**Double-arm gantry transfer robot, with unloader, for a pulp tableware line**

**Who needs it and why**
- Plants that mould plates from paper pulp. Today people carry damp blanks from the forming machine to the hot presses, and dry plates on to the trimming press.
- The gantry does both moves. A small unloader at the trimming press takes the trimmed plates and stacks them.

**Volume**
- 20 a year.

**What it serves**
- Platens 1,100 x 800 mm, 1,120 mm above the floor, with 300 mm of daylight. The trimming die is at 900 mm.
- 24 plates a shot, up to 155 mm across, 6 x 4 at 180 mm pitch.
- Machines in one row, outermost centres 4,200 mm apart; the trimming press is at one end.
- Stacks start 700 mm above the floor, in front of the trimming press.

**Ratings**
- Payload: 40 kg on each gantry arm, 5 kg on the unloader.
- Speed: 1.5 m/s along the row, 0.8 m/s vertically, 1.2 m/s into the presses. Unloader: 0.5 m/s vertically, 1.2 m/s in and out.
- Taking up a normal 5 kg shot may lower a gantry tool by 1 mm at most.

**Limits**
- Length 7,000 mm; height 4,300 mm at any position.
- Depth 2,800 mm, from the platens' centre line to the rearmost point.
- Mass 1,600 kg, without cabinets.
- Drawn back, tools and plates leave the platens wholly clear.

**Environment and safety**
- Damp, warm air with fibre dust; electrical parts to IP65.
- Emergency stop of category 1 to IEC 60204-1. If power fails at full speed, travel stops within 0.5 m.
- The plant supplies 380 V three-phase, air at 6 bar, vacuum at -60 kPa and a locked fence.

**Maker**
- A special-machinery builder with sheet, welding, machining, woodworking and assembly shops. Suppliers cast, forge, mould, extrude, heat-treat, coat and sell motion parts.

**Design reasoning**

**1. Loads first**

I estimate 278 kg for ram, frame, arms and tools, and 87 kg for the carriage. With two 40 kg payloads, the lift carries 358 kg and the travel 445 kg. An arm run out with its wet tool hangs 102 kg about 1.2 m ahead of the ram: 102 x 9.81 x 1.2 = 1.2 kN m. That moment, more than the weight, shapes the structure.

**2. Arms one above the other**

At a hot press one tool takes out the dry plates and the other sets the damp blanks. Side by side, two 1,100 mm tools would need 4,200 + 1,100 = 5,300 mm of travel. A 6 m beam gives 4,745 mm. Stacked 390 mm apart, the arms change over by lifting 423 mm, within a 600 mm stroke.

The upper tool parks partly inside the frame that carries the arms. The frame is therefore 1,420 mm wide inside, 160 mm more than the tool on each side.

**3. Tools park in front of the posts**

The beam stands 1,650 mm from the platens' centres. Drawn back, the wet tool passes the posts by 50 mm. Parking it behind the beam would put over 1,000 mm more behind the machine, past the depth limit.

**4. The unloader stands on the floor**

A third arm on the gantry, with a lift of its own, would add about 88 kg to the travel and could not stack while the gantry is away. A separate column does both jobs in parallel. The price is a shared space. The gantry crosses the 1,110 mm column with its lift raised, its lowest slide part then at 1,167 mm, and with the unloader's arm kept below that. The controller must enforce both.

**5. Portal**

- The beam is 300 x 200 x 8 steel tube. With 445 kg at the middle of a 5.8 m span it sags PL³/48EI = 0.89 mm. A 200 x 200 x 8 tube would sag 2.3 mm. A 12 mm wall would add about 170 kg and use up the mass margin.
- The posts are 200 x 200 x 8. A cranked brace ties each, from 1,345 mm up, to the floor 477 mm behind its axis.
- Rail and rack seats are welded on in short lengths, which bow the beam less. They carry 5 mm of stock, so annealing and straightening come before milling and grinding.

**6. Ram and frame**

- The ram is a 250 x 150 x 12 aluminium tube, about 36 kg once milled. In steel it would weigh about 105 kg, and the travel would need 514 x 2 + 108 = 1,136 N of its 1,149 N before any friction.
- Its guide blocks sit 400 mm apart, so 1.2 kN m puts 3 kN on each pair.
- The arm frame is steel tube, 60 x 40 and 40 x 40. Eight 3 mm sheets close its chord pairs into boxes against the twist of the lower arm.
- Shims between each arm and the frame level the run-out tool.

**7. Drives**

Racks and pinions move 200 mm a turn, reach belts 160 mm. A 20 mm screw would have to turn at 3,600 rpm for 1.2 m/s. Below, only the travel's force includes its rotor. The other rotors add to the load while they speed up, and the lift may then draw on its 8,000 N peak.

| Axis | Needed | Rated | Motor speed, limit |
|---|---|---|---|
| Travel | 445 x 2 m/s² + 108 N for the rotor = 998 N, plus friction | 1,149 N | 2,250, 2,500 rpm |
| Lift | 358 x (9.81 + 2) = 4,230 N | 5,370 N | 2,880, 3,000 rpm |
| Upper reach | 102 x 3 = 306 N | 448 N | 2,250, 3,000 rpm |
| Lower reach | 73 x 3 = 219 N | 448 N | 2,250, 3,000 rpm |
| Unloader lift | 88 x 11.8 = 1,040 N | 1,430 N | 1,500, 3,000 rpm |
| Unloader reach | 29 x 3 = 87 N | 448 N | 2,250, 3,000 rpm |

A counterweight for the lift would add some 278 kg to the travel, which then needs over 1,500 N. There is none. The lift's brake holds 20 x 12 / 0.0318 = 7.5 kN against 3.5 kN.

**8. End stops**

A limit switch cannot stop a fast axis in 15 mm, so absorbers or buffers take the full energy. The travel has ½ x 499 x 1.5² = 560 J, rotor included, on one 740 J absorber. Each gantry reach has at most about 82 J on one of 200 J. The lift, estimated at 350 J, has two of 200 J. The unloader's axes, at 17 and 29 J, run against polyurethane buffers, whose ratings are still to be checked, with the lift's weight added.

**9. Tools**

- The wet tool is a 20 mm aluminium plate with 24 cavities at 180 mm pitch, each 160 mm wide for plates of 155 mm, with a vacuum chamber behind it. It goes on two pins at one edge, so it fits only one way round. Its 168 holes of 3 mm alone hold 71 N at -60 kPa: over a normal shot's 59 N while lifting, but short of the rated 392 N, so the cavity floors need suction grooves.
- Dry plates hang from 24 cups on four bars. At -60 kPa a 40 mm cup holds 75 N, all of them 1.8 kN, against 392 N of rated load.

**10. Cables and hoses**

The trunk climbs the near post and runs along the beam. Chains take it to the carriage and the ram. Their 150 mm radius is over ten times the thickest cable, but under five times the vacuum hose, which must be bought for it. Motor cables run unbroken from connector to motor.

**Making, at 20 a year**

No piece repays a mould or press tool.
- Frames: sawn tube and laser-cut plate, welded, machined on their seats, then painted.
- Carriage, slide and saddle plates: milled from aluminium tooling plate, anodised.
- Stops and drive plates: sawn flat bar, drilled and bored.
- Boxes, trays and covers: laser-cut, bent where needed.
- Bought: motors, reducers, guides, racks, belts, chains, absorbers, cups, valves, switches.

**Assembly**

1. Stand and level the posts, fit the braces, bolt on the beam, anchor the feet.
2. Fit rails and racks against their shoulders; pin the racks.
3. Hang the carriage, then the ram; set both pinions with their jack screws.
4. Build the arms, screw them into the frame, and the frame to the ram.
5. Fit boxes, chains, cables and tools; build the unloader.

Service: lower the ram onto its stop before loosening the lift drive. A gantry tool comes off with eight screws and its hose connections while it lies on a platen.

**Check against the brief**

| Target | Verdict |
|---|---|
| Row 4,200 mm | Met: 4,575 mm from the trimming press to the far end of travel |
| Payloads and speeds | Met by the drives, but not by the wet tool's grip until it has suction grooves; the lift may need part of its peak force while it speeds up. The arm frame's welds still need a fatigue sum |
| Platen, die and stack heights | Met: lifts of -149 to 274 mm, within -250 to 350; unloader cups go down to 602 mm |
| Daylight 300 mm | Not met yet: about 200 mm with the wet tool raised 100 mm, or the dry tool 76 mm, where the lift's stroke ends, but only if the lift stands still while an arm runs in or out. The modelled cycle moves both at once; these moves must be parted |
| Platens clear | Met: 34 mm at the unloader, the closest |
| Length 7,000 mm | Met: about 6,350 mm, with the arm frame at the near end |
| Height 4,300 mm | Met: about 3,820 mm, at the lift chain with the ram up |
| Depth 2,800 mm | Met: about 2,530 mm |
| Mass 1,600 kg | Estimated 1,300 to 1,450 kg; to be weighed |
| 1 mm for a 5 kg shot | Estimated 0.7 mm; to be tested |
| Power-failure stop 0.5 m | 0.30 m on the brake, plus its lag; to be tested |
| Category 1 stop | Drives brake, torque is cut after 0.4 s; to be tested |
| IP65 | Motors, valves, position and vacuum switches bought to it; junction box, connectors and air pressure switch to be tested |
| Damp air, fibre dust | Guides have double wipers; rails, racks and black screws have little rust protection and need a coating |

Weak spots still open:
- The full 40 kg lowers a run-out tool by an estimated 6 mm, because arm and frame are light. Taught heights must allow for it.
- With its rear absorber pressed home, the wet tool clears the posts by only 5 mm. If its sway, yet to be worked out, is more, the rear stop must move forward.
- Gantry and unloader can collide if the controller's rules fail. A hard-wired interlock, not in the model yet, must prevent it.

design.py (build123d, millimetres) builds the pieces and their assembly, and ends with product, the parts list, where each made piece names the folder of its shop programs. Its other words: bodies: what moves as one, the first standing still; joins: how the copies of a body hold; joints: a tree, each at 0 in the pose drawn; stops: copies that meet at the end of a range; couples: gears, screws, belts and cables; cables: drawn only; order: each copy with the way it comes from, and how far; show: about six seconds of the product at work; stands: false if it is held, hung or bolted down; mounted: what a wall, door or bench holds; slings: cloth or cord fast to two bodies; yearly: how many are made in a year; spec: the ratings, loads, sizes and flows of such a product; drives: what moves each axis; tools: tool points with their payload. Part 1 of 5:

FILE: design.py
"""Double-arm gantry robot of a pulp tableware line, with the unloader that stands at the trimming press.

x runs along the beam from its near end, y toward the presses, z up.
"""
import math
from collections import defaultdict, namedtuple
from contextlib import contextmanager

from build123d import *


X, Y, Z = Vector(1, 0, 0), Vector(0, 1, 0), Vector(0, 0, 1)
BOTH = (-1, 1)
ORIGIN = (0, 0, 0)


def sin(angle):
    return math.sin(math.radians(angle))


def cos(angle):
    return math.cos(math.radians(angle))


def tan(angle):
    return math.tan(math.radians(angle))


def grid(xs, ys, zs):
    return [(x, y, z) for x in xs for y in ys for z in zs]


def pair(half, middle=0):
    return [middle - half, middle + half]


def row(count, pitch, middle=0):
    return [middle + (k - (count - 1) / 2) * pitch for k in range(count)]


def overrun(stroke):
    """From buffer to buffer: a working stroke, and at each end the way in which its switch trips."""
    return stroke[0] - OVERRUN, stroke[1] + OVERRUN


def bolt_circle(diameter, z):
    return grid(pair(diameter / 2 * cos(45)), pair(diameter / 2 * cos(45)), [z])


def at(origin, up=Z, along=None):
    """A place: where its origin lies, and the ways of its z and x axes."""
    return Location(Plane(origin, x_dir=along or (Y if abs(up.X) > 0.9 else X), z_dir=up))


def spots(places, points):
    """A hole pattern as it lies at each of the places."""
    return [(place * Pos(*point)).position for place in places for point in points]


def earth_studs(place):
    """One stud for the wire that comes and one for the wire that goes on."""
    return [place * Pos(0, y, 0) for y in pair(10)]


# ---- Threads: ISO metric coarse, the shock absorbers' M20 x 1.5 and M45 x 1.5, and ISO 228 G1/8
# Screws are of class 10.9, on the tools of A2 stainless; all without a lock nut are set with medium threadlocker
G18 = 9.73
PITCH = {3: 0.5, 4: 0.7, 5: 0.8, 6: 1, 8: 1.25, 10: 1.5, 12: 1.75, 16: 2, 20: 1.5, 45: 1.5, G18: 0.907}
CORE = {3: 2.5, 4: 3.3, 5: 4.2, 6: 5, 8: 6.8, 10: 8.5, 12: 10.2, 16: 14, 20: 18.5, G18: 8.8}
CLEAR = {3: 3.4, 4: 4.5, 5: 5.5, 6: 6.6, 8: 9, 10: 11, 12: 13.5, 16: 17.5, 20: 22, 45: 46}
THREAD_DEEP = {3: 9, 4: 12, 5: 12, 6: 14, 8: 16, 10: 22, G18: 9}
SINK = {5: 9.5, 6: 11, 8: 14.5, 10: 17.5}
SINK_DEEP = {5: 5.5, 6: 6.5, 8: 8.5, 10: 10.5}
CAP_HEAD = {3: (5.5, 2.5), 4: (7, 3), 5: (8.5, 4), 6: (10, 5), 8: (13, 6), 10: (16, 8)}  # across, key
BUTTON_HEAD = {4: (7.6, 2.2, 2.5), 5: (9.5, 2.75, 3), 10: (17.5, 5.5, 6)}  # across, high, key
HEXAGON = {6: (10, 4, 5.2), 8: (13, 5.3, 6.8), 12: (18, 7.5, 10.8), 16: (24, 10, 14.8), 20: (30, 12.5, 18)}  # flats, head, nut
WASHER_T = 1.6
WASHER = {6: (6.4, 12, WASHER_T), 8: (8.4, 16, WASHER_T), 16: (17, 30, 3)}  # bore, across, thick
CLINCH, CLINCH_SHANK, CLINCH_H = {4: (5.4, 7.9), 5: (6.4, 8.7)}, 0.9, 2  # self-clinching nuts: hole, across

# ---- Bought drive parts
# A guide's rail, then its block; under: the plate that is left under the heads of the block's screws
Guide = namedtuple("Guide", "size width high waist pitch screw hole head sink top gap block_w block_l steel_l along across deep under")
GUIDE_30 = Guide(30, 28, 26, 20.5, 80, 8, 9, 14, 12, 45, 6, 60, 97.4, 70, 40, 40, 10, 16)
GUIDE_25 = Guide(25, 23, 22, 16.6, 60, 6, 7, 11, 9, 40, 5.5, 48, 84, 58, 35, 35, 8, 18)
GUIDE_20 = Guide(20, 20, 17.5, 14.6, 60, 5, 6, 9.5, 8.5, 30, 4.6, 44, 77.5, 50.5, 36, 32, 6, 7)
RAIL_CHAMFER = 1  # clears the corner of a datum shoulder
Servo = namedtuple("Servo", "frame length pilot circle screw shaft shaft_l flange")
TRAVEL_SERVO = Servo(130, 195, 110, 145, 8, 22, 55, 12)
LIFT_SERVO = Servo(130, 240, 110, 145, 8, 22, 55, 12)
REACH_SERVO = Servo(80, 145, 70, 90, 5, 19, 35, 8)
UNLOADER_SERVO = Servo(100, 165, 95, 115, 8, 19, 45, 12)
# journal: the output shaft inside the nose; where it is the thicker, it ends in a shoulder
Reducer = namedtuple("Reducer", "body length nose nose_l journal shaft shaft_end key circle screw ratio stages")
TRAVEL_REDUCER = Reducer(115, 120, 80, 30, 40, 32, 67.5, 10, 100, 8, 5, 1)
LIFT_REDUCER = TRAVEL_REDUCER._replace(length=135, ratio=12, stages=2)
UNLOADER_REDUCER = TRAVEL_REDUCER._replace(ratio=10)
REACH_REDUCER = Reducer(80, 90, 50, 5, 20, 20, 50, 6, 68, 6, 5, 1)
MOTOR_KEY, KEY_PROUD, SHOULDER_OUT = 6, {6: 2.5, 10: 3}, 1  # DIN 6885 keys 6 x 6 and 10 x 8
MODULE, HELIX, FLANK, BACKLASH = 2, 19.53, 21.1, 0.16  # flank: the 20 degree pressure angle, seen along the axis
RACK_L, RACK_W, RACK_TEETH = 1000, 24, 150
TOOTH_PITCH = RACK_L / RACK_TEETH
PINION_TEETH, FELT_TEETH, PINION_HUB_D, PINION_HUB_L = 30, 18, 52, 23
PINION_Z = TRAVEL_REDUCER.nose_l + SHOULDER_OUT + PINION_HUB_L + RACK_W / 2
PINION_SINK, PINION_WASHER_D, PINION_WASHER_T = 10, 40, 4  # a sunk washer and screw pull the pinion against its shaft's shoulder
PINION_R, FELT_R = (teeth * TOOTH_PITCH / math.tau for teeth in (PINION_TEETH, FELT_TEETH))
RACK_SINK, RACK_HOLE_Y = 7, -14
RACK_PINS = grid([32, RACK_L - 32], [RACK_HOLE_Y], [0])
OILER_FOOT, OILER_PIN, FELT_W = 14, 12, 20
BELT_PITCH, BELT_W, BELT_BACK, BELT_LAND, BELT_TOOTH = 5, 25, 1.2, 0.6, 2  # HTD 5M
PULLEY_TEETH, PULLEY_W, PULLEY_FLANGE, PULLEY_HUB_D, PULLEY_HUB_L = 32, 30, 56, 40, 12
PULLEY_R = PULLEY_TEETH * BELT_PITCH / math.tau
BEARING_BORE, BEARING_D, BEARING_W, BEARING_RING = 12, 28, 8, 17.1  # 6001
Buffer = namedtuple("Buffer", "d length")
LIFT_BUFFER, REACH_BUFFER, BUFFER_STUD = Buffer(30, 40), Buffer(25, 25), 10
# Hydraulic shock absorbers stop an unbraked axis from top speed at rated load, rotor included:
# travel 560 J on one of 740 J, lift 350 J on two of 200 J, reach 80 J on one of 200 J. Every axis has room for their whole stroke.
Absorber = namedtuple("Absorber", "thread stroke out back cap_d cap_l nut nut_l")  # out and back: from its holder's face
LARGE_ABSORBER, SMALL_ABSORBER = Absorber(45, 50, 75, 120, 35, 15, 58, 10), Absorber(20, 30, 90, 44, 17, 14, 24, 6)
OVERRUN = 15
SWITCH_W, SWITCH_L, SWITCH_GAP = 18, 36, 2
SWITCH_HOLES = grid([-20], pair(5.5), [0])
Chain = namedtuple("Chain", "high wide radius links cheek")  # links: in the half turn
BIG_CHAIN, SMALL_CHAIN = Chain(64, 150, 150, 7, 8), Chain(36, 56, 65, 4, 5)
WIDE_TURN_CHAIN = SMALL_CHAIN._replace(radius=110, links=8)
CHAIN_FOOT, CHAIN_FOOT_T = 50, 4
DIVIDER_Z, DIVIDER_T = 12, 2
CLEAT_L, CLEAT_H = 164, 42
CLEAT_HOLES = grid([0], pair(75), [0])
Clip = namedtuple("Clip", "name bundle screw run arc")  # a loop clamp whose long legs leave room for the driver; run and arc: of its lining
SMALL_CLIP, LARGE_CLIP = Clip("Small clip", 16, 16, 7, 294), Clip("Large clip", 25, 20.5, 9, 303)
CLIP_W, CLIP_T, CLIP_BEND, CLIP_LEGS, CLIP_HOLE, LINER_W, LINER_T = 12, 0.8, 1.5, 1.8, 5.3, 14.4, 1.5
SpringPin = namedtuple("SpringPin", "d length wall taper")
HEAD_PIN, RACK_PIN, PIN = SpringPin(12, 40, 2.5, 2.2), SpringPin(6, 30, 1.2, 1.3), SpringPin(6, 20, 1.2, 1.3)
PIN_DEEP, PIN_BLIND = 8, 14
DOWEL_D, DOWEL_L, DOWEL_SHANK = 8, 16, 9  # DIN 6321 locating pins, long form; their ground n6 shanks sit in reamed holes
LUG_T, LUG_END, LUG_BARREL = 1, 13.7, 5.6
INLET_HOLES = grid(pair(22.5), pair(66), [0])  # surface housing of size 24B
INLET_L, INLET_W, INLET_H, INLET_FOOT, INLET_FOOT_L = 120, 57, 56, 5, 144
COUPLING_HOLES, COUPLING_TAIL, CABLE_RISE = grid([-32, -48], [0], [0]), 45, 20
HOSE_BORE, HOSE_GRIP = {10: 6.5, 12: 8, 20: 14, 32: 25}, 22  # a tail has its hose's bore, and goes so far into it
VALVE_HOLES, VALVE_T = grid(pair(12), [0], [0]), 22
VACUUM_VALVE_HOLES, VACUUM_VALVE_T = grid(pair(65), [0], [0]), 50
GAUGE_HOLES, GAUGE_T = grid(pair(20), [0], [0]), 22
SENSE_PORTS, GAUGE_PORT = grid(pair(45), [-22], [VACUUM_VALVE_T + 10]), (0, -25, GAUGE_T / 2)
BLOW_OFF_HOLES, BLOW_OFF_PORTS = grid(pair(15), [30], [0]), grid(pair(34), [0], [22])
DISTRIBUTOR_HOLES, DISTRIBUTOR_T, OUTLETS = grid(pair(30), [0], [0]), 20, row(4, 15)
REGULATOR_HOLES = grid(pair(17), [50], [0])
TERMINAL_HOLES = grid(pair(70), [0], [0])
SENSOR_PLUGS, SENSOR_GLAND = grid([-48, -24, 24, 48], pair(12), [42]), (0, 0, 39)

# ---- Posts and braces
BEAM_L, BEAM_W, BEAM_H, BEAM_TOP = 6000, 200, 300, 2520
BEAM_Z = BEAM_TOP - BEAM_H / 2
WALL, CORNER = 8, 16  # of the large steel tubes
POST = 200
POST_X = [POST / 2, BEAM_L - POST / 2]
FOOT, FOOT_T = 500, 20
ANCHORS = grid(pair(200), pair(200), [FOOT_T])
LEVELLERS = grid(pair(140), pair(205), [FOOT_T])
HEAD_L, HEAD_T = 450, 20
HEAD_Z = BEAM_TOP - BEAM_H - 2 * HEAD_T
HEAD_BOLTS = grid(pair(65), pair(140) + pair(195), [HEAD_T])
HEAD_PINS = [(s * 40, s * 168, HEAD_T) for s in BOTH]
GUSSET_T, FOOT_GUSSET, HEAD_GUSSET = 12, (140, 200), (115, 170)
PAD_W, PAD_H, PAD_T, PAD_Z, PAD_SLOT = 150, 220, 8, 1345, 25
PAD_HOLES = grid(pair(55), pair(70), [0])
BRACE_PAD = at((0, -POST / 2, PAD_Z), -Y)
BRACE = (100, 60, 3, 6)  # tube: deep, wide, wall, corner
STRUT_L, STRUT_FALL, LEG_FALL = 240, 40, 81
STRUT_MITRES, LEG_MITRES = (-STRUT_FALL, (LEG_FALL - STRUT_FALL) / 2), ((STRUT_FALL - LEG_FALL) / 2, 90 - LEG_FALL)
SHOE_W, SHOE_L = 150, 190
SHOE_HOLES = grid(pair(54), pair(68), [FOOT_T])
KNEE_Y, KNEE_Z = -POST / 2 - PAD_T - STRUT_L * cos(STRUT_FALL), PAD_Z - STRUT_L * sin(STRUT_FALL)
LEG_L = (KNEE_Z - FOOT_T) / sin(LEG_FALL)
SHOE = Pos(0, KNEE_Y - LEG_L * cos(LEG_FALL), 0)
SPARE_HOLES = grid(pair(40), [-POST / 2], [1495])
REGULATOR = at((10, -POST / 2, 1785), -Y)
INLET_Z = 330
POST_INLET = at((-POST / 2, 0, INLET_Z), -X, Z)
POST_EARTHS = earth_studs(at((-POST / 2, 15, 430), -X, Z))
AIR_COUPLING, VACUUM_COUPLING = (at((-POST / 2, y, 500), -X, Z) for y in (-28, -62))
POST_CLEATS = [at((-POST / 2, 0, z), -X, Z) for z in (700, 1250, 1800)]

# ---- Beam and travel axis
CAP_T = 6
SEAT_W, SEAT_T, RACK_SEAT_W, RACK_SEAT_T = 40, 15, 30, 20
SEAT_STOCK = 5  # machined off a welded seat; what is left standing beside a rail, rack or stop is its datum shoulder
TRAVEL_RAIL_L, TRAVEL_RAIL_X, TRAVEL_GAUGE = 5440, 3100, 200
TRAVEL_RAILS = [at((TRAVEL_RAIL_X, BEAM_W / 2 + SEAT_T, z), Y) for z in pair(TRAVEL_GAUGE / 2, BEAM_Z)]
TRAVEL_PINION_X, TRAVEL_PINION_Z = 230, 2360
TRAVEL_RACK, TRAVEL_RACK_LENGTHS = at((680, BEAM_W / 2 + RACK_SEAT_T, TRAVEL_PINION_Z + PINION_R), Y), 5
RAIL_SEAT_LENGTHS, SEAT_GAP, RACK_SEAT_Z = 4, 4, 2402  # the seats are welded on in short lengths, which bow the beam less
RAIL_SEAT_L = TRAVEL_RAIL_L / RAIL_SEAT_LENGTHS
RAIL_SEATS = [rail * Pos(x, 0, 0) for rail in TRAVEL_RAILS for x in row(RAIL_SEAT_LENGTHS, RAIL_SEAT_L)]
RACK_SEATS = [at((TRAVEL_RACK.position.X + (k + 0.5) * RACK_L, TRAVEL_RACK.position.Y, RACK_SEAT_Z), Y) for k in range(TRAVEL_RACK_LENGTHS)]
RACK_BACK = round(RACK_SEAT_Z - TRAVEL_RACK.position.Z + MODULE - RACK_W, 2)
RAM_X, TRAVEL_ENDS = 3490, overrun((600, 5345))
TRAY_L, TRAY_W, TRAY_H, TRAY_T, TRAY_LENGTHS, TRAY_GAP, TRAY_PITCH = 900, 164, 16, 2, 3, 1, 415
BEAM_EARTHS = earth_studs(at((250, 68, BEAM_TOP)))
BEAM_CLEATS = [at((x, 0, BEAM_TOP)) for x in (500, 1700, 2900)]

# ---- Small parts that the axes share
Stop = namedtuple("Stop", "wide high eyes")  # eyes: where its absorbers or buffers stand
STOP_L, STOP_SINK, STOP_EDGE = 44, 7, 8
LIFT_STOP, REACH_STOP = Stop(80, 37, grid([STOP_L / 2], pair(16), [20])), Stop(56, 27, grid([STOP_L / 2], [0], [14]))
COLUMN_STOP = Stop(36, 37, grid([STOP_L / 2], [0], [20]))
JACK_L, JACK_W, JACK_H, JACK_GAP = 20, 44, 15, 20
JACK_HOLES = grid([0], pair(13), [0])
MESH_L, MESH_W, MESH_T, MESH_PLAY = 190, 120, 15, 5
MESH_HOLES = grid(pair(78), pair(45), [0])
MESH_JACK = Pos(MESH_L / 2 + JACK_GAP + JACK_L / 2, 0, 0)
NOSE_HOLE = 92
END_STOP_L, END_STOP_W, END_STOP_H, END_STOP_SINK, STOP_SEAT_L = 50, 100, 85, 11, 60
END_STOP_HOLES = grid(pair(12, -END_STOP_L / 2), pair(36), [0])
LEAD_IN = 0.5

# ---- Carriage, with x from the ram's middle
PLATE_T = 25
PLATE_FRONT = BEAM_W / 2 + SEAT_T + GUIDE_30.top
PLATE_BACK = PLATE_FRONT + PLATE_T
END_STOP_EYE = PLATE_FRONT + PLATE_T / 2 - TRAVEL_RACK.position.Y
PLATE_LEFT, PLATE_RIGHT, PLATE_FOOT, PLATE_TOP = -130, 370, 2050, 2640
PLATE_OUTLINE = [(PLATE_LEFT, PLATE_FOOT), (200, PLATE_FOOT), (PLATE_RIGHT, 2235), (PLATE_RIGHT, BEAM_TOP), (220, PLATE_TOP), (PLATE_LEFT, PLATE_TOP)]
TRAVEL_BLOCKS = [at((x, BEAM_W / 2 + SEAT_T, z), Y) for x in (-70, 310) for z in pair(TRAVEL_GAUGE / 2, BEAM_Z)]
TRAVEL_MESH = at((TRAVEL_PINION_X, PLATE_BACK, TRAVEL_PINION_Z), Y, -Z)
TRAVEL_OILER = at((160, PLATE_FRONT, TRAVEL_PINION_Z + PINION_R - FELT_R), -Y)
TRAVEL_SWITCHES = [at((x, PLATE_FRONT, 2325), -Y, -Z) for x in (-110, 350)]  # upright: the flags pass below their screws' heads
TRAVEL_FLAGS = [at((end + switch.position.X, BEAM_W / 2, switch.position.Z), Y) for end, switch in zip(TRAVEL_ENDS, TRAVEL_SWITCHES)]
END_STOPS = [at((end + edge + s * LARGE_ABSORBER.out, BEAM_W / 2 + RACK_SEAT_T, TRAVEL_PINION_Z), Y, -s * X)
             for s, end, edge in zip(BOTH, TRAVEL_ENDS, (PLATE_LEFT, PLATE_RIGHT))]
SHELF_T = 12
SHELF_TOP = PLATE_TOP + SHELF_T
SHELF_OUTLINE = [(-295, -135), (-95, -135), (-45, -85), (200, -85), (200, PLATE_BACK), (PLATE_LEFT, PLATE_BACK), (PLATE_LEFT, 140), (-295, 140)]
SHELF_HOLES = grid([-95, 60, 175], [PLATE_FRONT + PLATE_T / 2], [PLATE_TOP])
BRACKET_T = 5
BOX_W, BOX_D, BOX_H, BOX_T, BOX_X = 190, 170, 290, 2.5, 100
BOX = at((BOX_X, 0, SHELF_TOP))
BOX_HOLES = grid(pair(65), [-60, 20], [0])
LID_T, LID_LIP, LID_PLAY, LID_GAP = 1.5, 16, 0.5, CLINCH_H  # the lid is drawn onto its nuts, which set the gasket's squeeze
GASKET_W, GASKET_T, GASKET_EDGE = 10, 3, 1
LID_TAB = 30  # in the box's corners
LID_SCREWS = grid(pair((BOX_W - LID_TAB) / 2 - BOX_T), [-BOX_D / 2], pair((BOX_H - LID_TAB) / 2 - BOX_T, BOX_H / 2))
BOX_OUT_Z, WINDOW_L, WINDOW_H, WINDOW_CORNER = 45, 132, 40, 6  # cable ways
TRIM_T, TRIM_LIP = 1, 2
IO_L, IO_W, IO_H, IO_FOOT, IO_PLUG_Y, IO_PLUG_H = 130, 90, 16, 3, 37, 8  # the input and output module
IO_HOLES = grid(pair(72), [0], [0])
IO_SOCKETS = {**{name: (x, -IO_PLUG_Y) for name, x in zip(("travel switch 0", "travel switch 1", "lift switch 0", "lift switch 1", "air valve 0",
                                                           "air valve 1", "ram"), row(7, 15))},
              "supply": (-45, IO_PLUG_Y), "controller": (30, IO_PLUG_Y)}
IO_MODULE = at((0, BOX_D / 2 - BOX_T, 125), -Y)
BOX_EARTHS = earth_studs(at((-55, BOX_D / 2 - BOX_T, 215), -Y))
TERMINALS = at((0, -3, BOX_H - BOX_T), -Z, Y)
PANEL_W, PANEL_H, PANEL_FOOT = 190, 280, 60
PANEL = at((-195, -130, SHELF_TOP))
PANEL_HOLES = grid(pair(82), [40], [0])
PANEL_VALVES = [at((x, -BRACKET_T, 118), -Y) for x in (-45, 12)]
BLOW_OFF = at((55, -BRACKET_T, 45), -Y)
LIFT_CHAIN_X, LIFT_CHAIN_Z = -210, 3460
WING_Z, WING_H, WING_FRONT, WING_FOOT = 2810, 260, 150, 70
WING_HOLES = grid([0], [50], pair(95))

# ---- Lift axes: x across, y from the rails' seat into the tube, z from the floor
MAST_W, MAST_D, MAST_SKIM = 250, 150, 3
RAM_WALL, RAM_CORNER = 12, 6
MAST_Y = MAST_D / 2 - MAST_SKIM
# meets: the way from the plate's stops to the tube's; cushion: how far their absorbers or buffers stand out
Lift = namedtuple("Lift", "foot top gauge rail_l rail_z rack_x rack_top pinion_z blocks_z stop stop_x stops_z switch_x switches_z meets cushion")
LIFT_STROKE, UNLOADER_STROKE = (-250, 350), (-300, 300)  # strokes, blocks, stops and switches
LIFT_RANGE, UNLOADER_RANGE = overrun(LIFT_STROKE), overrun(UNLOADER_STROKE)
RAM = Lift(foot=1485, top=3200 - CAP_T, gauge=190, rail_l=1500, rail_z=2260, rack_x=-44, rack_top=2560, pinion_z=2140, blocks_z=(2185, 2585),
           stop=LIFT_STOP, stop_x=5, stops_z=(2072, 2616), switch_x=57, switches_z=(2260, 2500), meets=(-LIFT_RANGE[1], -LIFT_RANGE[0]),
           cushion=SMALL_ABSORBER.out)
COLUMN = Lift(foot=FOOT_T, top=1110 - CAP_T, gauge=135, rail_l=1000, rail_z=575, rack_x=-17, rack_top=1075, pinion_z=570, blocks_z=(450, 700),
              stop=COLUMN_STOP, stop_x=7, stops_z=(470, 670), switch_x=34, switches_z=(510, 635), meets=UNLOADER_RANGE, cushion=LIFT_BUFFER.length)
RAM_SEAT = Pos(0, PLATE_BACK + GUIDE_25.top, 0)
LIFT_OILER = at((RAM.rack_x + FELT_R, -GUIDE_25.top, 2225), Y)
SHORT_SLOT, LONG_SLOT = 110, 210
RAM_SLOTS = [(1565, SHORT_SLOT), (1905, LONG_SLOT), (2345, LONG_SLOT)]  # height and length
RAM_SLOT_W, RAM_PORT_D, RAM_PORTS = 45, 30, (1685, 2125, 2565)
RAM_WINDOW_X, RAM_WINDOW_Z = 20, 1523
RAM_FIXING = [grid(pair(x), [0], row(3, 600, 805)) for x in (RAM.gauge / 2, 55)]  # it is bolted down through these to be milled
FLANGE_L, FLANGE_W, FLANGE_T = 360, 190, 15
FLANGE_WINDOW, FLANGE_SEAT = (190, 90), 50  # a seat is milled under each end
FLANGE_X = 158
FLANGE_HOLES, FLANGE_PINS = grid(pair(FLANGE_X), row(3, 55), [0]), grid(pair(FLANGE_X), [27], [0])

# ---- Hanger: two hoops of tube that carry both arms
HOOP, CHORD = (40, 40, 3, 6), (60, 40, 2.5, 5)
HOOP_W, CHORD_H = HOOP[0], CHORD[0]
HOOP_MITRE = math.degrees(math.atan2(CHORD_H, HOOP_W))
HOOP_MITRES, CHORD_MITRES = pair(HOOP_MITRE), pair(90 - HOOP_MITRE)
SKIN_L, SKIN_T, SKIN_X = 510, 3, 450  # sheets close each pair of chords to a box, against the twist of the lower arm
SHIM_W, SHIM_T = 24, 3
HANGER_Y = RAM_SEAT.position.Y + MAST_Y
HANGER_SPAN, HANGER_GAUGE, ARM_DROP, HANGER_Z = 1460, 200, 390, 1425
RAM_PAD_W, RAM_PAD_L, RAM_PAD_T = 44, 228, 15
ARM_PAD_W, ARM_PAD_L, ARM_PAD_T = 140, 330, 10
ARM_PAD_WINDOW = (70, 270)
SHIM_HOLES, SHIMS = grid(pair(55), [0], [0]), [Pos(0, y, 0) for y in pair(55) + pair(145)]
ARM_PAD_HOLES, ARM_PAD_PINS = spots(SHIMS, SHIM_HOLES), spots(SHIMS[2:], [ORIGIN])
ARM_TOPS = [HANGER_Z - CHORD_H / 2 - ARM_PAD_T - SHIM_T - drop for drop in (0, ARM_DROP)]
DUCT_W, DUCT_D, DUCT_H, DUCT_T, DUCT_X = 200, 85, 420, 3, 285
DUCT_VALVE = at((0, DUCT_T, 330), Y, -X)
DUCT_TERMINALS = at((0, DUCT_T, 195), Y)
DUCT_EARTH = at((0, DUCT_T, 40), Y, Z)
DUCT_PORT = (-DUCT_W / 2, 45, 145)
DUCT_GAUGES = [at((x, DUCT_T, 40), Y) for x in pair(45)]
TAB_W, TAB_L = 56, 55
LOWER_CHAIN_X, LOWER_CHAIN_Y = 134, -486  # between arm and tine, so that the lower arm sinks past the unloader's column
RUNG_X, RUNG_Z, VENT_D = pair((SKIN_L - HOOP_W) / 2, SKIN_X), 1300, 4.5
CLIP_PAD_L, CLIP_PAD_W, LEAD_X = 50, 20, -260
END_CLIPS = [at((s * ((HANGER_SPAN + HOOP_W) / 2 + PAD_T), HANGER_Y, RUNG_Z), s * X) for s in BOTH]
CHORD_CLIPS = [at((LEAD_X, HANGER_Y - (HANGER_GAUGE + HOOP_W) / 2 - PAD_T, HANGER_Z - drop), -Y) for drop in (0, ARM_DROP)]

# ---- Reach arm: x from its middle, y as in the gantry, z from its top
ARM_W, ARM_H, ARM_WALL, ARM_SKIM = 140, 60, 10, 2  # the skim comes off the extrusion's top, and off the rails' lane below
ARM = (ARM_W, ARM_H + 2 * ARM_SKIM, ARM_WALL, 3)
LONG_TAIL, SHORT_TAIL, ARM_NOSE = -710, -520, 1000
ARM_CAP_T, ARM_CAP_HOLES = 3, grid(pair((ARM_W - ARM_WALL) / 2), pair(18), [0])
REACH_GAUGE = 110
RAIL_LANE = (-(REACH_GAUGE + GUIDE_20.width) / 2, (REACH_GAUGE + GUIDE_20.width) / 2 + 1)  # its first edge is the rails' datum
SLIDE_Y, SLIDE_T, SLIDE_BACK, SLIDE_FRONT = -310, 25, -470, -80
SLIDE_TOP = -ARM_H - GUIDE_20.top
SLIDE_UNDER = SLIDE_TOP - SLIDE_T
SLIDE_OUTLINE = [(-130, SLIDE_BACK), (130, SLIDE_BACK), (195, -240), (195, SLIDE_FRONT), (-195, SLIDE_FRONT), (-195, -240)]
BELT_X, FLAG_X, SWITCH_Z = -112, (ARM_W + SWITCH_W) / 2, -49
AXLE_Z = -ARM_H / 2
# The drive stands on a plate and a tapered block: x toward the idler, z out from the arm's side
MOUNT_H, MOUNT_T, MOUNT_W, MOUNT_ENDS = 85, 12, 100, (-105, 45)
MOTOR_BLOCK_L, MOTOR_BLOCK_X, MOTOR_BLOCK_H, MOTOR_BLOCK_TAPER, MOTOR_BLOCK_SINK = 60, -75, MOUNT_H - MOUNT_T, 15, 23
MOTOR_BLOCK_HOLES = grid(pair(12, MOTOR_BLOCK_X), pair(13), [0])
MOUNT_HOLES, MOUNT_PINS = grid(pair(17, MOTOR_BLOCK_X), pair(36), [MOTOR_BLOCK_H]), grid([MOTOR_BLOCK_X], pair(36), [MOTOR_BLOCK_H])
TENSIONER_ENDS, TENSIONER_W, TENSIONER_T = (-20, 90), 40, 15
TENSIONER_HOLES = grid([42, 70], [0], [0])
BELT_JACK = Pos(TENSIONER_ENDS[1] + JACK_GAP + JACK_L / 2, 0, 0)
COLLAR_D, SPACER_L, IDLER_CAP_T, AXLE_BORE = 17, 12, 5, 8.5
AXLE_FOOT_D, AXLE_FOOT_L, AXLE_SEAT_D = 30, 10, BEARING_BORE - 0.02
COLLAR_L = -BELT_X - ARM_W / 2 - TENSIONER_T - SPACER_L / 2 - BEARING_W
CLAMP_L, CLAMP_W, CLAMP_T = 80, 50, 8
CLAMP_H = round(AXLE_Z - PULLEY_R - BELT_BACK - SLIDE_TOP, 1)
CLAMP_HOLES, CLAMP_FEET = grid(pair(28), pair(19), [CLAMP_H]), grid(pair(20), [0], [0])
Reach = namedtuple("Reach", "stroke ends rail_l rails blocks mount plugs tensioner span belt clamp flag switches")


def reach_axis(stroke, rail_ends, slide_y, block_pitch, drive_y, plugs, idler_y, clamp_y):
    """Guides and belt drive of an arm. Its switches are "arm is back" and the outer limit."""
    ends, way = overrun(stroke), Y if idler_y > drive_y else -Y
    return Reach(stroke, ends, rail_l=rail_ends[1] - rail_ends[0],
                 rails=[at((x, sum(rail_ends) / 2, -ARM_H), -Z, Y) for x in pair(REACH_GAUGE / 2)],
                 blocks=[at((x, y, -ARM_H), -Z, Y) for y in pair(block_pitch / 2, slide_y) for x in pair(REACH_GAUGE / 2)],
                 mount=at((-ARM_W / 2, drive_y, AXLE_Z), -X, way), plugs=plugs,
                 tensioner=at((-ARM_W / 2, idler_y, AXLE_Z), -X, -way),
                 span=abs(idler_y - drive_y), belt=at((BELT_X - BELT_W / 2, min(drive_y, idler_y), AXLE_Z), X),
                 clamp=at((BELT_X, clamp_y, SLIDE_TOP), Z, Y), flag=at((FLAG_X, slide_y, SLIDE_TOP)),
                 switches=[at((ARM_W / 2, slide_y + run, SWITCH_Z), X, -Z) for run in (stroke[0], ends[1])])


REACH = reach_axis((0, 1100), (SHORT_TAIL, ARM_NOSE), SLIDE_Y, block_pitch=220, drive_y=-320, plugs=Y, idler_y=1010, clamp_y=-205)
REACH_HOLDERS = [at((0, SLIDE_Y + run + s * (STOP_L + SMALL_ABSORBER.out), -ARM_H), -Z, -s * Y) for s, run in zip(BOTH, REACH.ends)]
SLIDE_STOP = at((0, SLIDE_Y, SLIDE_TOP), Z, Y)
TINE_X, TINE_T, TINE_H, TINE_TAIL, TINE_TAPER, TINE_TIP, TIP_H = 180, 25, 80, -228, 100, (-300, 295), 50
TINE_FEET, TINE_PINS = grid([0], row(3, 56, -154), [0]), grid([0], pair(38, -154), [0])
TINES = [at((x, 0, SLIDE_TOP)) for x in pair(TINE_X)]
# Two cheeks and a cross plate deepen each slide to a bracket; the lower one's floor carries its chain
CHEEK_X, CHEEK_T, CHEEK_TAPER, CHEEK_TIP = 90, 12, -220, 12
CHEEK_H = 2 * SMALL_CHAIN.radius + SMALL_CHAIN.high + SLIDE_UNDER - SHIM_T
CHEEKS = [at((x, 0, SLIDE_UNDER)) for x in pair(CHEEK_X)]
CHEEK_HOLES, CHEEK_END_HOLES = grid([0], row(4, 95, -297.5), [0]), grid([0], [SLIDE_BACK], pair(13, -CHEEK_H / 2))
CHEEK_WINDOW, CHEEK_WINDOWS = (60, 22), grid([CHEEK_T / 2], row(2, 95, -345), [-CHEEK_H / 2])
CROSS_W, CROSS_H, CROSS_T = 196, 70, 8
SLIDE_FLOOR_T, SLIDE_FLOOR_FRONT, SLIDE_FLOOR_HOLES = 6, -330, [(x, y, -CHEEK_H) for x, y, _ in CHEEK_HOLES[:2]]
OUTRIGGER = at((114, -435, SLIDE_UNDER))
OUTRIGGER_W, OUTRIGGER_T, OUTRIGGER_TAIL, OUTRIGGER_HOLES = 80, 8, -15, grid([0], pair(17), [0])
DISTRIBUTOR = at((0, -105, SLIDE_UNDER), -Z)

# ---- Tools for the 1100 x 800 platen, 24 plates a shot
TOOL_L, TOOL_W, TOOL_Y, NEST = 1100, 800, 550, 180
NEST_X, NEST_Y = row(6, NEST), row(4, NEST)
TOOL_HOLES = grid(pair(TINE_X), NEST_Y, [0])
DOWEL_Y = 10 - TOOL_W / 2  # at one edge only, so that the tool goes on one way
DOWEL_HOLES, TINE_DOWEL = grid(pair(TINE_X), [DOWEL_Y], [0]), [(0, TOOL_Y + DOWEL_Y, 0)]
CAVITY_PLATE_T, CLOSING_T, TOOL_CORNER = 20, 3, 12
CAVITY_FLOOR_D, CAVITY_DEEP, CAVITY_SLOPE = 146, 12, 30
CHAMBER_D, CHAMBER_DEEP, AIRWAY_W = 140, 4, 20
SUCTION_D, SUCTION_RING, SUCTION_COUNT = 3, 110, 6
SEAL_L, SEAL_W, SEAL_CORNER, SEAL_D, GROOVE_W, GROOVE_DEEP = 1056, 756, 40, 3, 4, 2.4
CLOSING_HOLES = grid(row(12, NEST / 2), pair(TOOL_W / 2 - 10), [0]) + grid(pair(TOOL_L / 2 - 10), row(8, NEST / 2), [0])
RING_BORE, RING_CORD, RING_SEAT_D, RING_SEAT_DEEP = 15, 2, 19.2, 1.6  # O-rings round the screws that pass inside the seal
PORT_X, PORT_D, ELBOW_T, ELBOW_Z, SPOUT_L = 360, 16, 5, 22, 40
ELBOW_HOLES = grid([0], pair(24), [0])
ELBOW_THREADS = spots([Pos(PORT_X, 0, 0)], ELBOW_HOLES)
BAR_L, BAR_W, BAR_H, BAR_EDGE = 960, 40, 20, 12
BAR_BORE_D, BAR_BORE_Y, BAR_BORE_Z, CUP_H = 8, 18, -8, 36
BAR_PORTS = grid([0, *NEST_X], [BAR_BORE_Y], [-BAR_H])
BAR_PINS = grid([0], row(4, NEST, -BAR_EDGE - PIN.d / 2), [0])  # each bar lies against two, and only the right way round
GANTRY_CUPS, TINE_BAR_PINS = Pos(0, TOOL_Y, SLIDE_TOP), spots([Pos(0, TOOL_Y, 0)], BAR_PINS)

# ---- Unloader: it lifts the trimmed plates off the die and stacks them before the press
UNLOADER = at((1010, -15, 0), Z, -Y)
COLUMN_W, COLUMN_D, COLUMN_WALL, COLUMN_CORNER = 180, 100, 5, 10
COLUMN_Y, COLUMN_BACK = RACK_SEAT_T + COLUMN_D / 2, RACK_SEAT_T + COLUMN_D
COLUMN_FRONT, COLUMN_SEAT_W = Pos(0, RACK_SEAT_T, 0), 25  # rails, rack and stops lie on welded seats
SLING_HOLE_D, SLING_HOLE_Z = 25, 1055
BASE_OUTLINE = [(-195, -155), (195, -155), (195, 65), (100, 140), (-100, 140), (-195, 65)]
BASE_HOLES = grid(pair(160), [-120, 45], [FOOT_T])
COLUMN_INLET, COLUMN_COUPLING = at((0, COLUMN_BACK, INLET_Z), Y, Z), at((-60, COLUMN_BACK, 480), Y, Z)
COLUMN_EARTHS = earth_studs(at((50, COLUMN_BACK, 430), Y, Z))
COLUMN_CLIP = at((20, COLUMN_BACK, 700), Y)
SADDLE_SIDES, SADDLE_FOOT, SADDLE_TOP = (-115, 155), 400, 835
SADDLE_FRONT = -GUIDE_25.top - PLATE_T
SADDLE_EARTH = at((SADDLE_SIDES[0], SADDLE_FRONT + PLATE_T / 2, 770), -X, -Z)
KNEE_X, KNEE_T, KNEE_OUT, KNEE_DOWN, KNEE_TIP = 105, 15, 240, 200, 15
KNEES = [at((x, SADDLE_FRONT, SADDLE_TOP)) for x in pair(KNEE_X)]
KNEE_BACK_HOLES, KNEE_TOP_HOLES = grid([0], [0], row(3, 65, -100)), grid([0], [-50, -170], [0])
KNEE_CLIP = at((-KNEE_T / 2, -28, -140), -X)
TABLE_T, TABLE_EDGE = 15, -310
TABLE_HOLES = grid(row(3, 100, 30), [SADDLE_FRONT + PLATE_T / 2], [SADDLE_TOP])

# ---- Unloader's arm, a channel with its legs down: x from its middle, y as in the gantry, z up from the rails' lane
CHANNEL_H, CHANNEL_WALL, CHANNEL_ENDS, CHANNEL_MITRE, CHANNEL_TIP = 80, 12, (-815, 360), 45, 5
LEG_X, LEG_FOOT = (ARM_W - CHANNEL_WALL) / 2, ARM_SKIM - CHANNEL_H
UNLOADER_ARM = at((UNLOADER.position.Y, -240, SADDLE_TOP + TABLE_T - LEG_FOOT), Z, Y)
LEG_HOLES, LEG_PINS = grid(pair(LEG_X), [-150, -90, 60], [LEG_FOOT]), grid(pair(LEG_X), [0], [LEG_FOOT])
TURNED_OVER = at((0, 0, -ARM_H), -Z, -X)  # its guides and belt drive are the gantry's; the drive stands behind the column
RUNNER_Y, RUNNER_BACK, RUNNER_FRONT = -505, -625, -270
RUNNER_TOP = GUIDE_20.top + SLIDE_T
RUNNER_OUTLINE = [(-95, RUNNER_BACK), (95, RUNNER_BACK), (145, -608), (145, -520), (45, RUNNER_FRONT), (-45, RUNNER_FRONT), (-95, -400)]
UNLOADER_REACH = reach_axis((-120, 680), (-775, 325), RUNNER_Y, block_pitch=120, drive_y=205, plugs=Z, idler_y=-775, clamp_y=-565)
BUFFER_BAR_L, BUFFER_BAR_W, BUFFER_BAR_H, BUFFER_BAR_Y = 86, 20, 25, 110
BUFFER_BARS = [at((0, RUNNER_Y + s * BUFFER_BAR_Y, GUIDE_20.top), Z, s * Y) for s in BOTH]
BUFFER_BAR_HOLES, BUFFER_EYES = grid([0], pair(15), [0]), grid([BUFFER_BAR_W / 2], row(3, 30), [-GUIDE_20.top / 2])
STOP_BAR_L, STOP_BAR_HOLES, STOP_BAR_PINS = 125, grid([0], row(4, 34), [0]), grid([0], pair(34), [0])
STOP_BARS = [at((0, RUNNER_Y + run + s * (BUFFER_BAR_Y + BUFFER_BAR_W + REACH_BUFFER.length), 0), Z, Y) for s, run in zip(BOTH, UNLOADER_REACH.ends)]
# Two narrow blades carry the cup frame beyond the arm's nose; run out, its cups stand over the platen's middle, as the gantry's do
BLADE_X, BLADE_T, BLADE_TAIL, BLADE_TOP, BLADE_UNDER, BLADE_TAPER, BLADE_TIP_H = 30, 15, -450, 105, 30, 0, 30
BLADES = [Pos(x, 0, 0) for x in pair(BLADE_X)]
BLADE_FEET, BLADE_PINS = grid([0], row(3, 65, -355), [RUNNER_TOP]), grid([0], pair(32, -355), [RUNNER_TOP])
BLADE_END_HOLES = grid([0], [BLADE_TAIL], pair(12, 80))
UNLOADER_CUPS = Pos(0, TOOL_Y + REACH.stroke[1] - UNLOADER_REACH.stroke[1], BLADE_UNDER)
BLADE_BAR_HOLES = grid(pair(BLADE_X), NEST_Y, [0])
UNLOADER_DISTRIBUTOR = at((0, -40, BLADE_TOP), Z, -X)
HOOD_T, HOOD_FOOT, HOOD_FRONT, HOOD_SIDE = 2, 70, -65, BLADE_X + BLADE_T / 2
HOOD_TOP = LEG_FOOT + 2 * WIDE_TURN_CHAIN.radius - BRACKET_T
HOOD_SCREWS, HOOD_SLOT, HOOD_SLOT_Y, HOOD_SLOT_Z = grid([0], [-335, -110], [90]), (40, 12), -220, 100
HOOD_BACK_T, HOSE_HOLE_D, HOSE_HOLE_Z = 12, 22, BLADE_TOP + DISTRIBUTOR_T / 2
CHAIN_ARM_HOLES, CHAIN_ARM_EYE = grid(pair(26), [BLADE_TAIL - HOOD_BACK_T / 2], [HOOD_TOP]), (-128, -590, HOOD_TOP + BRACKET_T)
# The skirt is the trough of the arm's chain: its floor is screwed under a leg, and two spacers steady its wall
SKIRT_ENDS, SKIRT_H, SKIRT_T, SKIRT_OUT, SKIRT_NOTCH = (-740, -10), 115, 3, 90, -180
SKIRT_HOLES = grid([-LEG_X], row(4, 170, -465), [LEG_FOOT])
SKIRT_SPACERS = [at((-ARM_W / 2, -600, z), -X) for z in pair(14, -32)]
LEG_PORT = (-ARM_W / 2, -420, -48)  # for the hose

# ---- The lifts at which the tools meet the presses' platens and the trimming die
PLATEN_Z, DIE_Z, LIFT_OFF, TRIM_X = 1120, 900, 100, (UNLOADER * UNLOADER_ARM).position.X
WET_LIFT = PLATEN_Z - (ARM_TOPS[0] + SLIDE_TOP - CLOSING_T - CAVITY_PLATE_T)
DRY_LIFT, DIE_LIFT = (z - (ARM_TOPS[1] + SLIDE_TOP - BAR_H - CUP_H) for z in (PLATEN_Z, DIE_Z))
UNLOADER_DIE_LIFT = DIE_Z - (UNLOADER_ARM.position.Z + BLADE_UNDER - BAR_H - CUP_H)

# ---- Cable chains: a straight run, a half turn and a run back
Loop = namedtuple("Loop", "chain first second rise feet")  # feet: each end's foot lies outside (-1) or inside (1) the loop
TRAVEL_LOOP = Loop(BIG_CHAIN, 23, 15, 2, (-1, 1))
LIFT_LOOP = Loop(BIG_CHAIN, 9, 9, 0, (-1, -1))
UPPER_LOOP = Loop(BIG_CHAIN, 3, 12, 0, (-1, 1))
LOWER_LOOP = Loop(SMALL_CHAIN, 1, 14, 0, (-1, -1))
UNLOADER_LOOP = Loop(WIDE_TURN_CHAIN, 2, 9, 0, (-1, 1))
LEDGE_W, LEDGE_OUT, LEDGE_DOWN, LEDGE_EYE = 126, 62, 50, 37
LEDGE_HOLES = grid([0], pair(45), [-32])


def link_pitch(chain):
    return 2 * chain.radius * sin(90 / chain.links)


def links(loop):
    """Each link's first pivot and heading; the last is the far end's bracket. The half turn begins at the origin."""
    step = link_pitch(loop.chain)
    turn = [(k + 0.5) * 180 / loop.chain.links for k in range(loop.chain.links)]
    x, y, found = -loop.first * step, 0, []
    for heading in [0] * loop.first + turn + [180 - loop.rise] * loop.second + [180]:
        found.append(Pos(x, y) * Rot(0, 0, heading))
        x, y = x + step * cos(heading), y + step * sin(heading)
    return found


def chain_feet(loop):
    """The seats of a chain's two end brackets, z pointing into the chain."""
    ends, half = links(loop), loop.chain.high / 2
    return [at(end.position + Vector(-half - CHAIN_FOOT / 2, side * half), -side * Y)
            for end, side in ((ends[0], loop.feet[0]), (ends[-1], -loop.feet[1]))]


def foot_holes(chain):
    return grid([0], pair(chain.wide / 2 - 20), [0])


def hung(loop, end, seat):
    """Where a chain lies when the bracket at that end stands on the seat."""
    return seat * chain_feet(loop)[end].inverse()


TRAVEL_CHAIN = at((RAM_X + BOX_X + BOX_W / 2 + LEDGE_EYE - chain_feet(TRAVEL_LOOP)[1].position.X, 0, BEAM_TOP + TRAY_T + BIG_CHAIN.high / 2), -Y)
TRAVEL_FEET = [TRAVEL_CHAIN * foot for foot in chain_feet(TRAVEL_LOOP)]
TRAYS = [Pos(TRAVEL_FEET[0].position.X + TRAY_PITCH + k * (TRAY_L + TRAY_GAP), 0, BEAM_TOP) for k in range(TRAY_LENGTHS)]
TRAY_HOLES = spots([Pos(x, 0, 0) for x in row(3, TRAY_PITCH)], foot_holes(BIG_CHAIN))  # the chain's fixed end shares the very first pair
BOX_LEDGE = at((BOX_W / 2, 0, TRAVEL_FEET[1].position.Z - SHELF_TOP))
BOX_IN_Z = BOX_LEDGE.position.Z + BIG_CHAIN.high / 2
BOX_WINDOWS = [at((BOX_W / 2, 0, BOX_IN_Z), X), at((-BOX_W / 2, 0, BOX_OUT_Z), -X), at((0, BOX_D / 2, BOX_OUT_Z), Y)]
LIFT_CHAIN = at((LIFT_CHAIN_X, PANEL.position.Y + BIG_CHAIN.high / 2, LIFT_CHAIN_Z), -X, Z)
LIFT_FEET = [LIFT_CHAIN * foot for foot in chain_feet(LIFT_LOOP)]
WING = at((-MAST_W / 2, LIFT_FEET[1].position.Y, WING_Z))
UPPER_CHAIN = hung(UPPER_LOOP, 0, at((DUCT_X, OUTRIGGER.position.Y, ARM_TOPS[0] + SLIDE_UNDER), Z, -Y))
UPPER_FEET = [UPPER_CHAIN * foot for foot in chain_feet(UPPER_LOOP)]
DUCT = at((DUCT_X, UPPER_FEET[1].position.Y + LEDGE_EYE, HANGER_Z + CHORD_H / 2 + SKIN_T))
DUCT_LEDGE = at((0, 0, UPPER_FEET[1].position.Z - DUCT.position.Z), Z, -Y)
DUCT_WINDOW = at((0, 0, DUCT_LEDGE.position.Z + BIG_CHAIN.high / 2), -Y)
LOWER_CHAIN = hung(LOWER_LOOP, 0, at((LOWER_CHAIN_X, LOWER_CHAIN_Y, ARM_TOPS[1] + SLIDE_UNDER - CHEEK_H), Z, -Y))
LOWER_FEET = [LOWER_CHAIN * foot for foot in chain_feet(LOWER_LOOP)]
UNLOADER_CHAIN = hung(UNLOADER_LOOP, 1, at(CHAIN_ARM_EYE, Z, Y))
UNLOADER_FEET = [UNLOADER_CHAIN * foot for foot in chain_feet(UNLOADER_LOOP)]


# ======== Features ========

def block(xs, ys, zs, mode=Mode.ADD):
    with Locations((sum(xs) / 2, sum(ys) / 2, sum(zs) / 2)):
        Box(abs(xs[1] - xs[0]), abs(ys[1] - ys[0]), abs(zs[1] - zs[0]), mode=mode)


def rod(diameter, zs, places=(Location(),), mode=Mode.ADD):
    with Locations(*[place * Pos(0, 0, sum(zs) / 2) for place in places]):
        Cylinder(diameter / 2, abs(zs[1] - zs[0]), mode=mode)


def holes(points, out, diameter, depth):
    """Holes that go in at the points, on a face that looks toward out."""
    rod(diameter, (-depth, 0), [at(point, out) for point in points], Mode.SUBTRACT)


def blind_threads(points, out, size, depth=None):
    depth = depth or THREAD_DEEP[size]
    holes(points, out, size, depth)
    holes(points, out, CORE[size], depth + 3 * PITCH[size])


def sunk_holes(seats, out, size, thickness, sink=None):
    """Counterbored screw holes, from the points where they meet the seat."""
    tops = [Vector(seat) + out * thickness for seat in seats]
    holes(tops, out, CLEAR[size], thickness)
    holes(tops, out, SINK[size], sink or SINK_DEEP[size])


def slab(length, width, zs, corner=0, centre=(0, 0), plane=Plane.XY, mode=Mode.ADD):
    with BuildSketch(plane.offset(zs[0])) as outline:
        with Locations(centre):
            RectangleRounded(length, width, corner) if corner else Rectangle(length, width)
    extrude(outline.sketch, amount=zs[1] - zs[0], dir=plane.z_dir, mode=mode)


def plate(points, zs, corner=0, plane=Plane.XY, mode=Mode.ADD):
    with BuildSketch(plane.offset(zs[0])) as outline:
        Polygon(*points, align=None)
        if corner:
            fillet(outline.vertices(), corner)
    extrude(outline.sketch, amount=zs[1] - zs[0], dir=plane.z_dir, mode=mode)


def slots(places, length, width, depth):
    with BuildSketch(*[Plane(place) for place in places]) as outline:
        SlotOverall(length, width)
    extrude(outline.sketch, amount=-depth, mode=Mode.SUBTRACT)


def hexagon(flats, zs, mode=Mode.ADD):
    with BuildSketch(Plane.XY.offset(zs[0])) as outline:
        RegularPolygon(flats / 2, 6, major_radius=False)
    extrude(outline.sketch, amount=zs[1] - zs[0], mode=mode)


def turned(profile, mode=Mode.ADD):
    with BuildSketch(Plane.XZ) as half:
        Polygon(*profile, align=None)
    revolve(half.sketch, Axis.Z, mode=mode)

def tube(section, zs, mitres=(0, 0), centre=(0, 0), plane=Plane.XY):
    """Box tube along the plane's z; a mitre moves its end by tan(angle) times x."""
    w, h, wall, corner = section
    extra = w if any(mitres) else 0
    stock = (zs[0] - extra, zs[1] + extra)
    slab(w, h, stock, corner, centre, plane)
    slab(w - 2 * wall, h - 2 * wall, stock, max(corner - wall, 0), centre, plane, Mode.SUBTRACT)
    if extra:
        for z, mitre, keep in zip(zs, mitres, (Keep.TOP, Keep.BOTTOM)):
            split(bisect_by=Plane((0, 0, z), z_dir=(-sin(mitre), 0, cos(mitre))), keep=keep)


def folded(path, thickness, zs, plane):
    """Sheet with square bends, of one thickness inside radius. The path is one of its faces; the metal lies on its left."""
    path = [Vector(point) for point in path]
    lefts = [Z.cross(b - a).normalized() * thickness for a, b in zip(path, path[1:])]
    other = [point + shift for point, shift in zip(path, [lefts[0], *(a + b for a, b in zip(lefts, lefts[1:])), lefts[-1]])]
    with BuildSketch(plane.offset(zs[0])) as section:
        Polygon(*[(point.X, point.Y) for point in path + other[::-1]], align=None)
        for k in range(1, len(path) - 1):
            inner, outer = (other[k], path[k]) if lefts[k - 1].cross(lefts[k]).Z > 0 else (path[k], other[k])
            fillet(section.vertices().sort_by_distance(inner)[0], thickness)
            fillet(section.vertices().sort_by_distance(outer)[0], 2 * thickness)
    extrude(section.sketch, amount=zs[1] - zs[0], dir=plane.z_dir)


def clinch_holes(points, out, size, thickness):
    holes(points, out, CLINCH[size][0], thickness)


def within(home, places):
    """Places as seen from a piece that stands at home."""
    return [home.inverse() * place for place in places]


def rail_holes(guide, length):
    return grid(row(int((length - 18) // guide.pitch) + 1, guide.pitch), [0], [0])


def rack_holes(lengths=1):
    return grid(row(8 * lengths, RACK_L / 8, lengths * RACK_L / 2), [-13], [0])


def stop_holes(stop):
    return grid(pair(STOP_L / 2 - STOP_EDGE), pair(stop.wide / 2 - STOP_EDGE), [0])


def stop_pins(stop):
    return grid([0], pair(stop.wide / 2 - STOP_EDGE), [0])


def block_holes(guide):
    return grid(pair(guide.along / 2), pair(guide.across / 2), [guide.top])


def lift_rails(lift):
    return [at((x, 0, lift.rail_z), -Y, Z) for x in pair(lift.gauge / 2)]


def lift_rack(lift):
    return at((lift.rack_x, 0, lift.rack_top), -Y, -Z)


def lift_blocks(lift):
    return [at((x, 0, z), -Y, Z) for z in lift.blocks_z for x in pair(lift.gauge / 2)]


def lift_mesh(lift):
    return at((lift.rack_x + PINION_R, SADDLE_FRONT, lift.pinion_z), -Y)


def plate_stops(lift):
    return [at((lift.stop_x, -GUIDE_25.top, z), Y, s * Z) for s, z in zip(BOTH, lift.stops_z)]


def mast_stops(lift):
    return [at((lift.stop_x, 0, z + run + s * (STOP_L + lift.cushion)), -Y, s * Z) for s, z, run in zip(BOTH, lift.stops_z, lift.meets)]


def lift_switches(lift):
    return [at((lift.switch_x, -GUIDE_25.top, z), Y) for z in lift.switches_z]


def mast_flags(lift):
    return [at((lift.switch_x, 0, z + run), -Y, Z) for z, run in zip(lift.switches_z, lift.meets)]


# ======== Posts and braces ========

def make_foot_plate():
    with BuildPart() as foot:
        slab(FOOT, FOOT, (0, FOOT_T), 10)
        holes(ANCHORS, Z, CLEAR[20], FOOT_T)
        holes(LEVELLERS, Z, 16, FOOT_T)
    return foot.part


def make_post():
    home = Pos(0, 0, FOOT_T)
    with BuildPart() as post:
        tube((POST, POST, WALL, CORNER), (0, HEAD_Z - FOOT_T))
        holes(spots(within(home, [BRACE_PAD]), PAD_HOLES) + spots([home.inverse()], SPARE_HOLES), -Y, 8, WALL)
        holes(spots(within(home, [REGULATOR]), REGULATOR_HOLES), -Y, 5, WALL)
        holes(spots(within(home, [POST_INLET]), INLET_HOLES) + spots(within(home, POST_CLEATS), CLEAT_HOLES), -X, 5, WALL)
        holes(spots(within(home, [AIR_COUPLING, VACUUM_COUPLING]), COUPLING_HOLES) + spots(within(home, POST_EARTHS), [ORIGIN]), -X, 5, WALL)
    return post.part


def make_head_plate():
    with BuildPart() as head:
        slab(POST, HEAD_L, (0, HEAD_T), 5)
        holes(HEAD_BOLTS, Z, CLEAR[16], HEAD_T)
        holes(HEAD_PINS, Z, HEAD_PIN.d, HEAD_T)
    return head.part


def gusset(out, high):
    with BuildPart() as web:
        plate([(0, 0), (out, 0), (out, GUSSET_T), (GUSSET_T, high), (0, high)], pair(GUSSET_T / 2), plane=Plane.XZ)
    return web.part


def make_foot_gusset():
    return gusset(*FOOT_GUSSET)


def make_head_gusset():
    return gusset(*HEAD_GUSSET)


def make_brace_pad():
    with BuildPart() as pad:
        slab(PAD_W, PAD_H, (0, PAD_T), 5)
        slots([at(point, -Z, Y) for point in PAD_HOLES], PAD_SLOT, CLEAR[8], PAD_T)  # the shoe finds the floor
    return pad.part


def make_brace_strut():
    with BuildPart() as strut:
        tube(BRACE, (0, STRUT_L), STRUT_MITRES)
    return strut.part


def make_brace_leg():
    with BuildPart() as leg:
        tube(BRACE, (0, LEG_L), LEG_MITRES)
        holes([(-BRACE[0] / 2, 0, LEG_L - 60)], -X, VENT_D, BRACE[2])  # vent for welding
    return leg.part


def make_brace_shoe():
    with BuildPart() as shoe:
        slab(SHOE_W, SHOE_L, (0, FOOT_T), 5)
        holes(SHOE_HOLES, Z, CLEAR[12], FOOT_T)
    return shoe.part


# ======== Beam ========

def make_beam():
    home = Pos(0, 0, BEAM_Z)
    with BuildPart() as beam:
        tube((BEAM_W, BEAM_H, WALL, CORNER), (CAP_T, BEAM_L - CAP_T), plane=Plane.YZ)
        holes(spots(within(home, BEAM_CLEATS), CLEAT_HOLES) + spots(within(home, BEAM_EARTHS), [ORIGIN]), Z, 5, WALL)
        holes(spots(within(home, TRAYS), TRAY_HOLES), Z, 5, WALL)
        holes(spots(within(home, TRAVEL_FLAGS), [ORIGIN]), Y, 8, WALL)
        holes([(POST_X[0], BEAM_W / 2, 0)], Y, VENT_D, WALL)  # vent for welding and annealing
    return beam.part


def make_beam_cap():
    with BuildPart() as cap:
        slab(BEAM_W - WALL, BEAM_H - WALL, (0, CAP_T), CORNER - WALL / 2)
    return cap.part


def make_rail_seat():
    ends = pair((RAIL_SEAT_L - SEAT_GAP) / 2)
    with BuildPart() as seat:
        block(ends, pair(SEAT_W / 2), (-SEAT_T, SEAT_STOCK))
        block(ends, (-SEAT_W / 2, GUIDE_30.width / 2), (0, SEAT_STOCK), Mode.SUBTRACT)
        holes(rail_holes(GUIDE_30, RAIL_SEAT_L), Z, GUIDE_30.screw, SEAT_T)  # size 30 profile rail
    return seat.part


def on_rack_seat(points):
    return spots(within(RACK_SEATS[0], [TRAVEL_RACK]), points)


def make_rack_seat():
    ends = pair((RACK_L - SEAT_GAP) / 2)
    with BuildPart() as seat:
        block(ends, pair(RACK_SEAT_W / 2), (-RACK_SEAT_T, SEAT_STOCK))
        block(ends, (RACK_BACK, RACK_SEAT_W / 2), (0, SEAT_STOCK), Mode.SUBTRACT)
        holes(on_rack_seat(rack_holes()), Z, 6, RACK_SEAT_T)
        holes(on_rack_seat(RACK_PINS), Z, RACK_PIN.d, RACK_SEAT_T)
    return seat.part


def make_stop_seat():
    with BuildPart() as seat:
        block((-STOP_SEAT_L, 0), pair(END_STOP_W / 2), (-RACK_SEAT_T, SEAT_STOCK))
        block((-END_STOP_L, 0), pair(END_STOP_W / 2), (0, SEAT_STOCK), Mode.SUBTRACT)  # the shoulder takes the blow
        holes(END_STOP_HOLES, Z, 10, RACK_SEAT_T)
    return seat.part


def make_end_stop():
    with BuildPart() as stop:
        block((-END_STOP_L, 0), pair(END_STOP_W / 2), (0, END_STOP_H))
        sunk_holes(END_STOP_HOLES, Z, 10, END_STOP_H, END_STOP_SINK)
        holes([(0, 0, END_STOP_EYE)], X, CLEAR[LARGE_ABSORBER.thread], END_STOP_L)
    return stop.part


def make_chain_tray():
    with BuildPart() as tray:
        folded([(-TRAY_W / 2, TRAY_H), (-TRAY_W / 2, 0), (TRAY_W / 2, 0), (TRAY_W / 2, TRAY_H)], TRAY_T, pair(TRAY_L / 2), Plane.YZ)
        holes(TRAY_HOLES, -Z, CLEAR[5], TRAY_T)
    return tray.part


# ======== Parts that the axes share ========

def stop_body(stop):
    """Four screws hold a stop down, and two pins take the blow."""
    block(pair(STOP_L / 2), pair(stop.wide / 2), (0, stop.high))
    sunk_holes(stop_holes(stop), Z, 6, stop.high, STOP_SINK)
    holes(stop_pins(stop), -Z, PIN.d, stop.high)


def make_lift_stop():
    with BuildPart() as stop:
        stop_body(LIFT_STOP)
    return stop.part


def make_column_stop():
    with BuildPart() as stop:
        stop_body(COLUMN_STOP)
        blind_threads(COLUMN_STOP.eyes, X, 8, BUFFER_STUD + 2)
    return stop.part


def make_stop_block():
    with BuildPart() as stop:
        stop_body(REACH_STOP)
    return stop.part


def absorber_holder(stop):
    with BuildPart() as holder:
        stop_body(stop)
        holes(stop.eyes, X, SMALL_ABSORBER.thread, STOP_L)
    return holder.part


def make_lift_holder():
    return absorber_holder(LIFT_STOP)


def make_reach_holder():
    return absorber_holder(REACH_STOP)


def make_pinion_washer():
    with BuildPart() as washer:
        rod(PINION_WASHER_D, (0, PINION_WASHER_T))
        holes([ORIGIN], -Z, CLEAR[10], PINION_WASHER_T)
    return washer.part


def make_jack_block():
    with BuildPart() as jack:
        block(pair(JACK_L / 2), pair(JACK_W / 2), (0, JACK_H))
        sunk_holes(JACK_HOLES, Z, 6, JACK_H)
        holes([(JACK_L / 2, 0, JACK_H / 2)], X, 6, JACK_L)
    return jack.part


def reducer_seat(reducer, zs):
    """Pilot bore and screws of a reducer that stands on the upper face."""
    radius = reducer.nose / 2
    turned([(0, zs[0]), (radius, zs[0]), (radius, zs[1] - LEAD_IN), (radius + LEAD_IN, zs[1]), (0, zs[1])], Mode.SUBTRACT)
    sunk_holes(bolt_circle(reducer.circle, zs[1]), -Z, reducer.screw, zs[1] - zs[0])
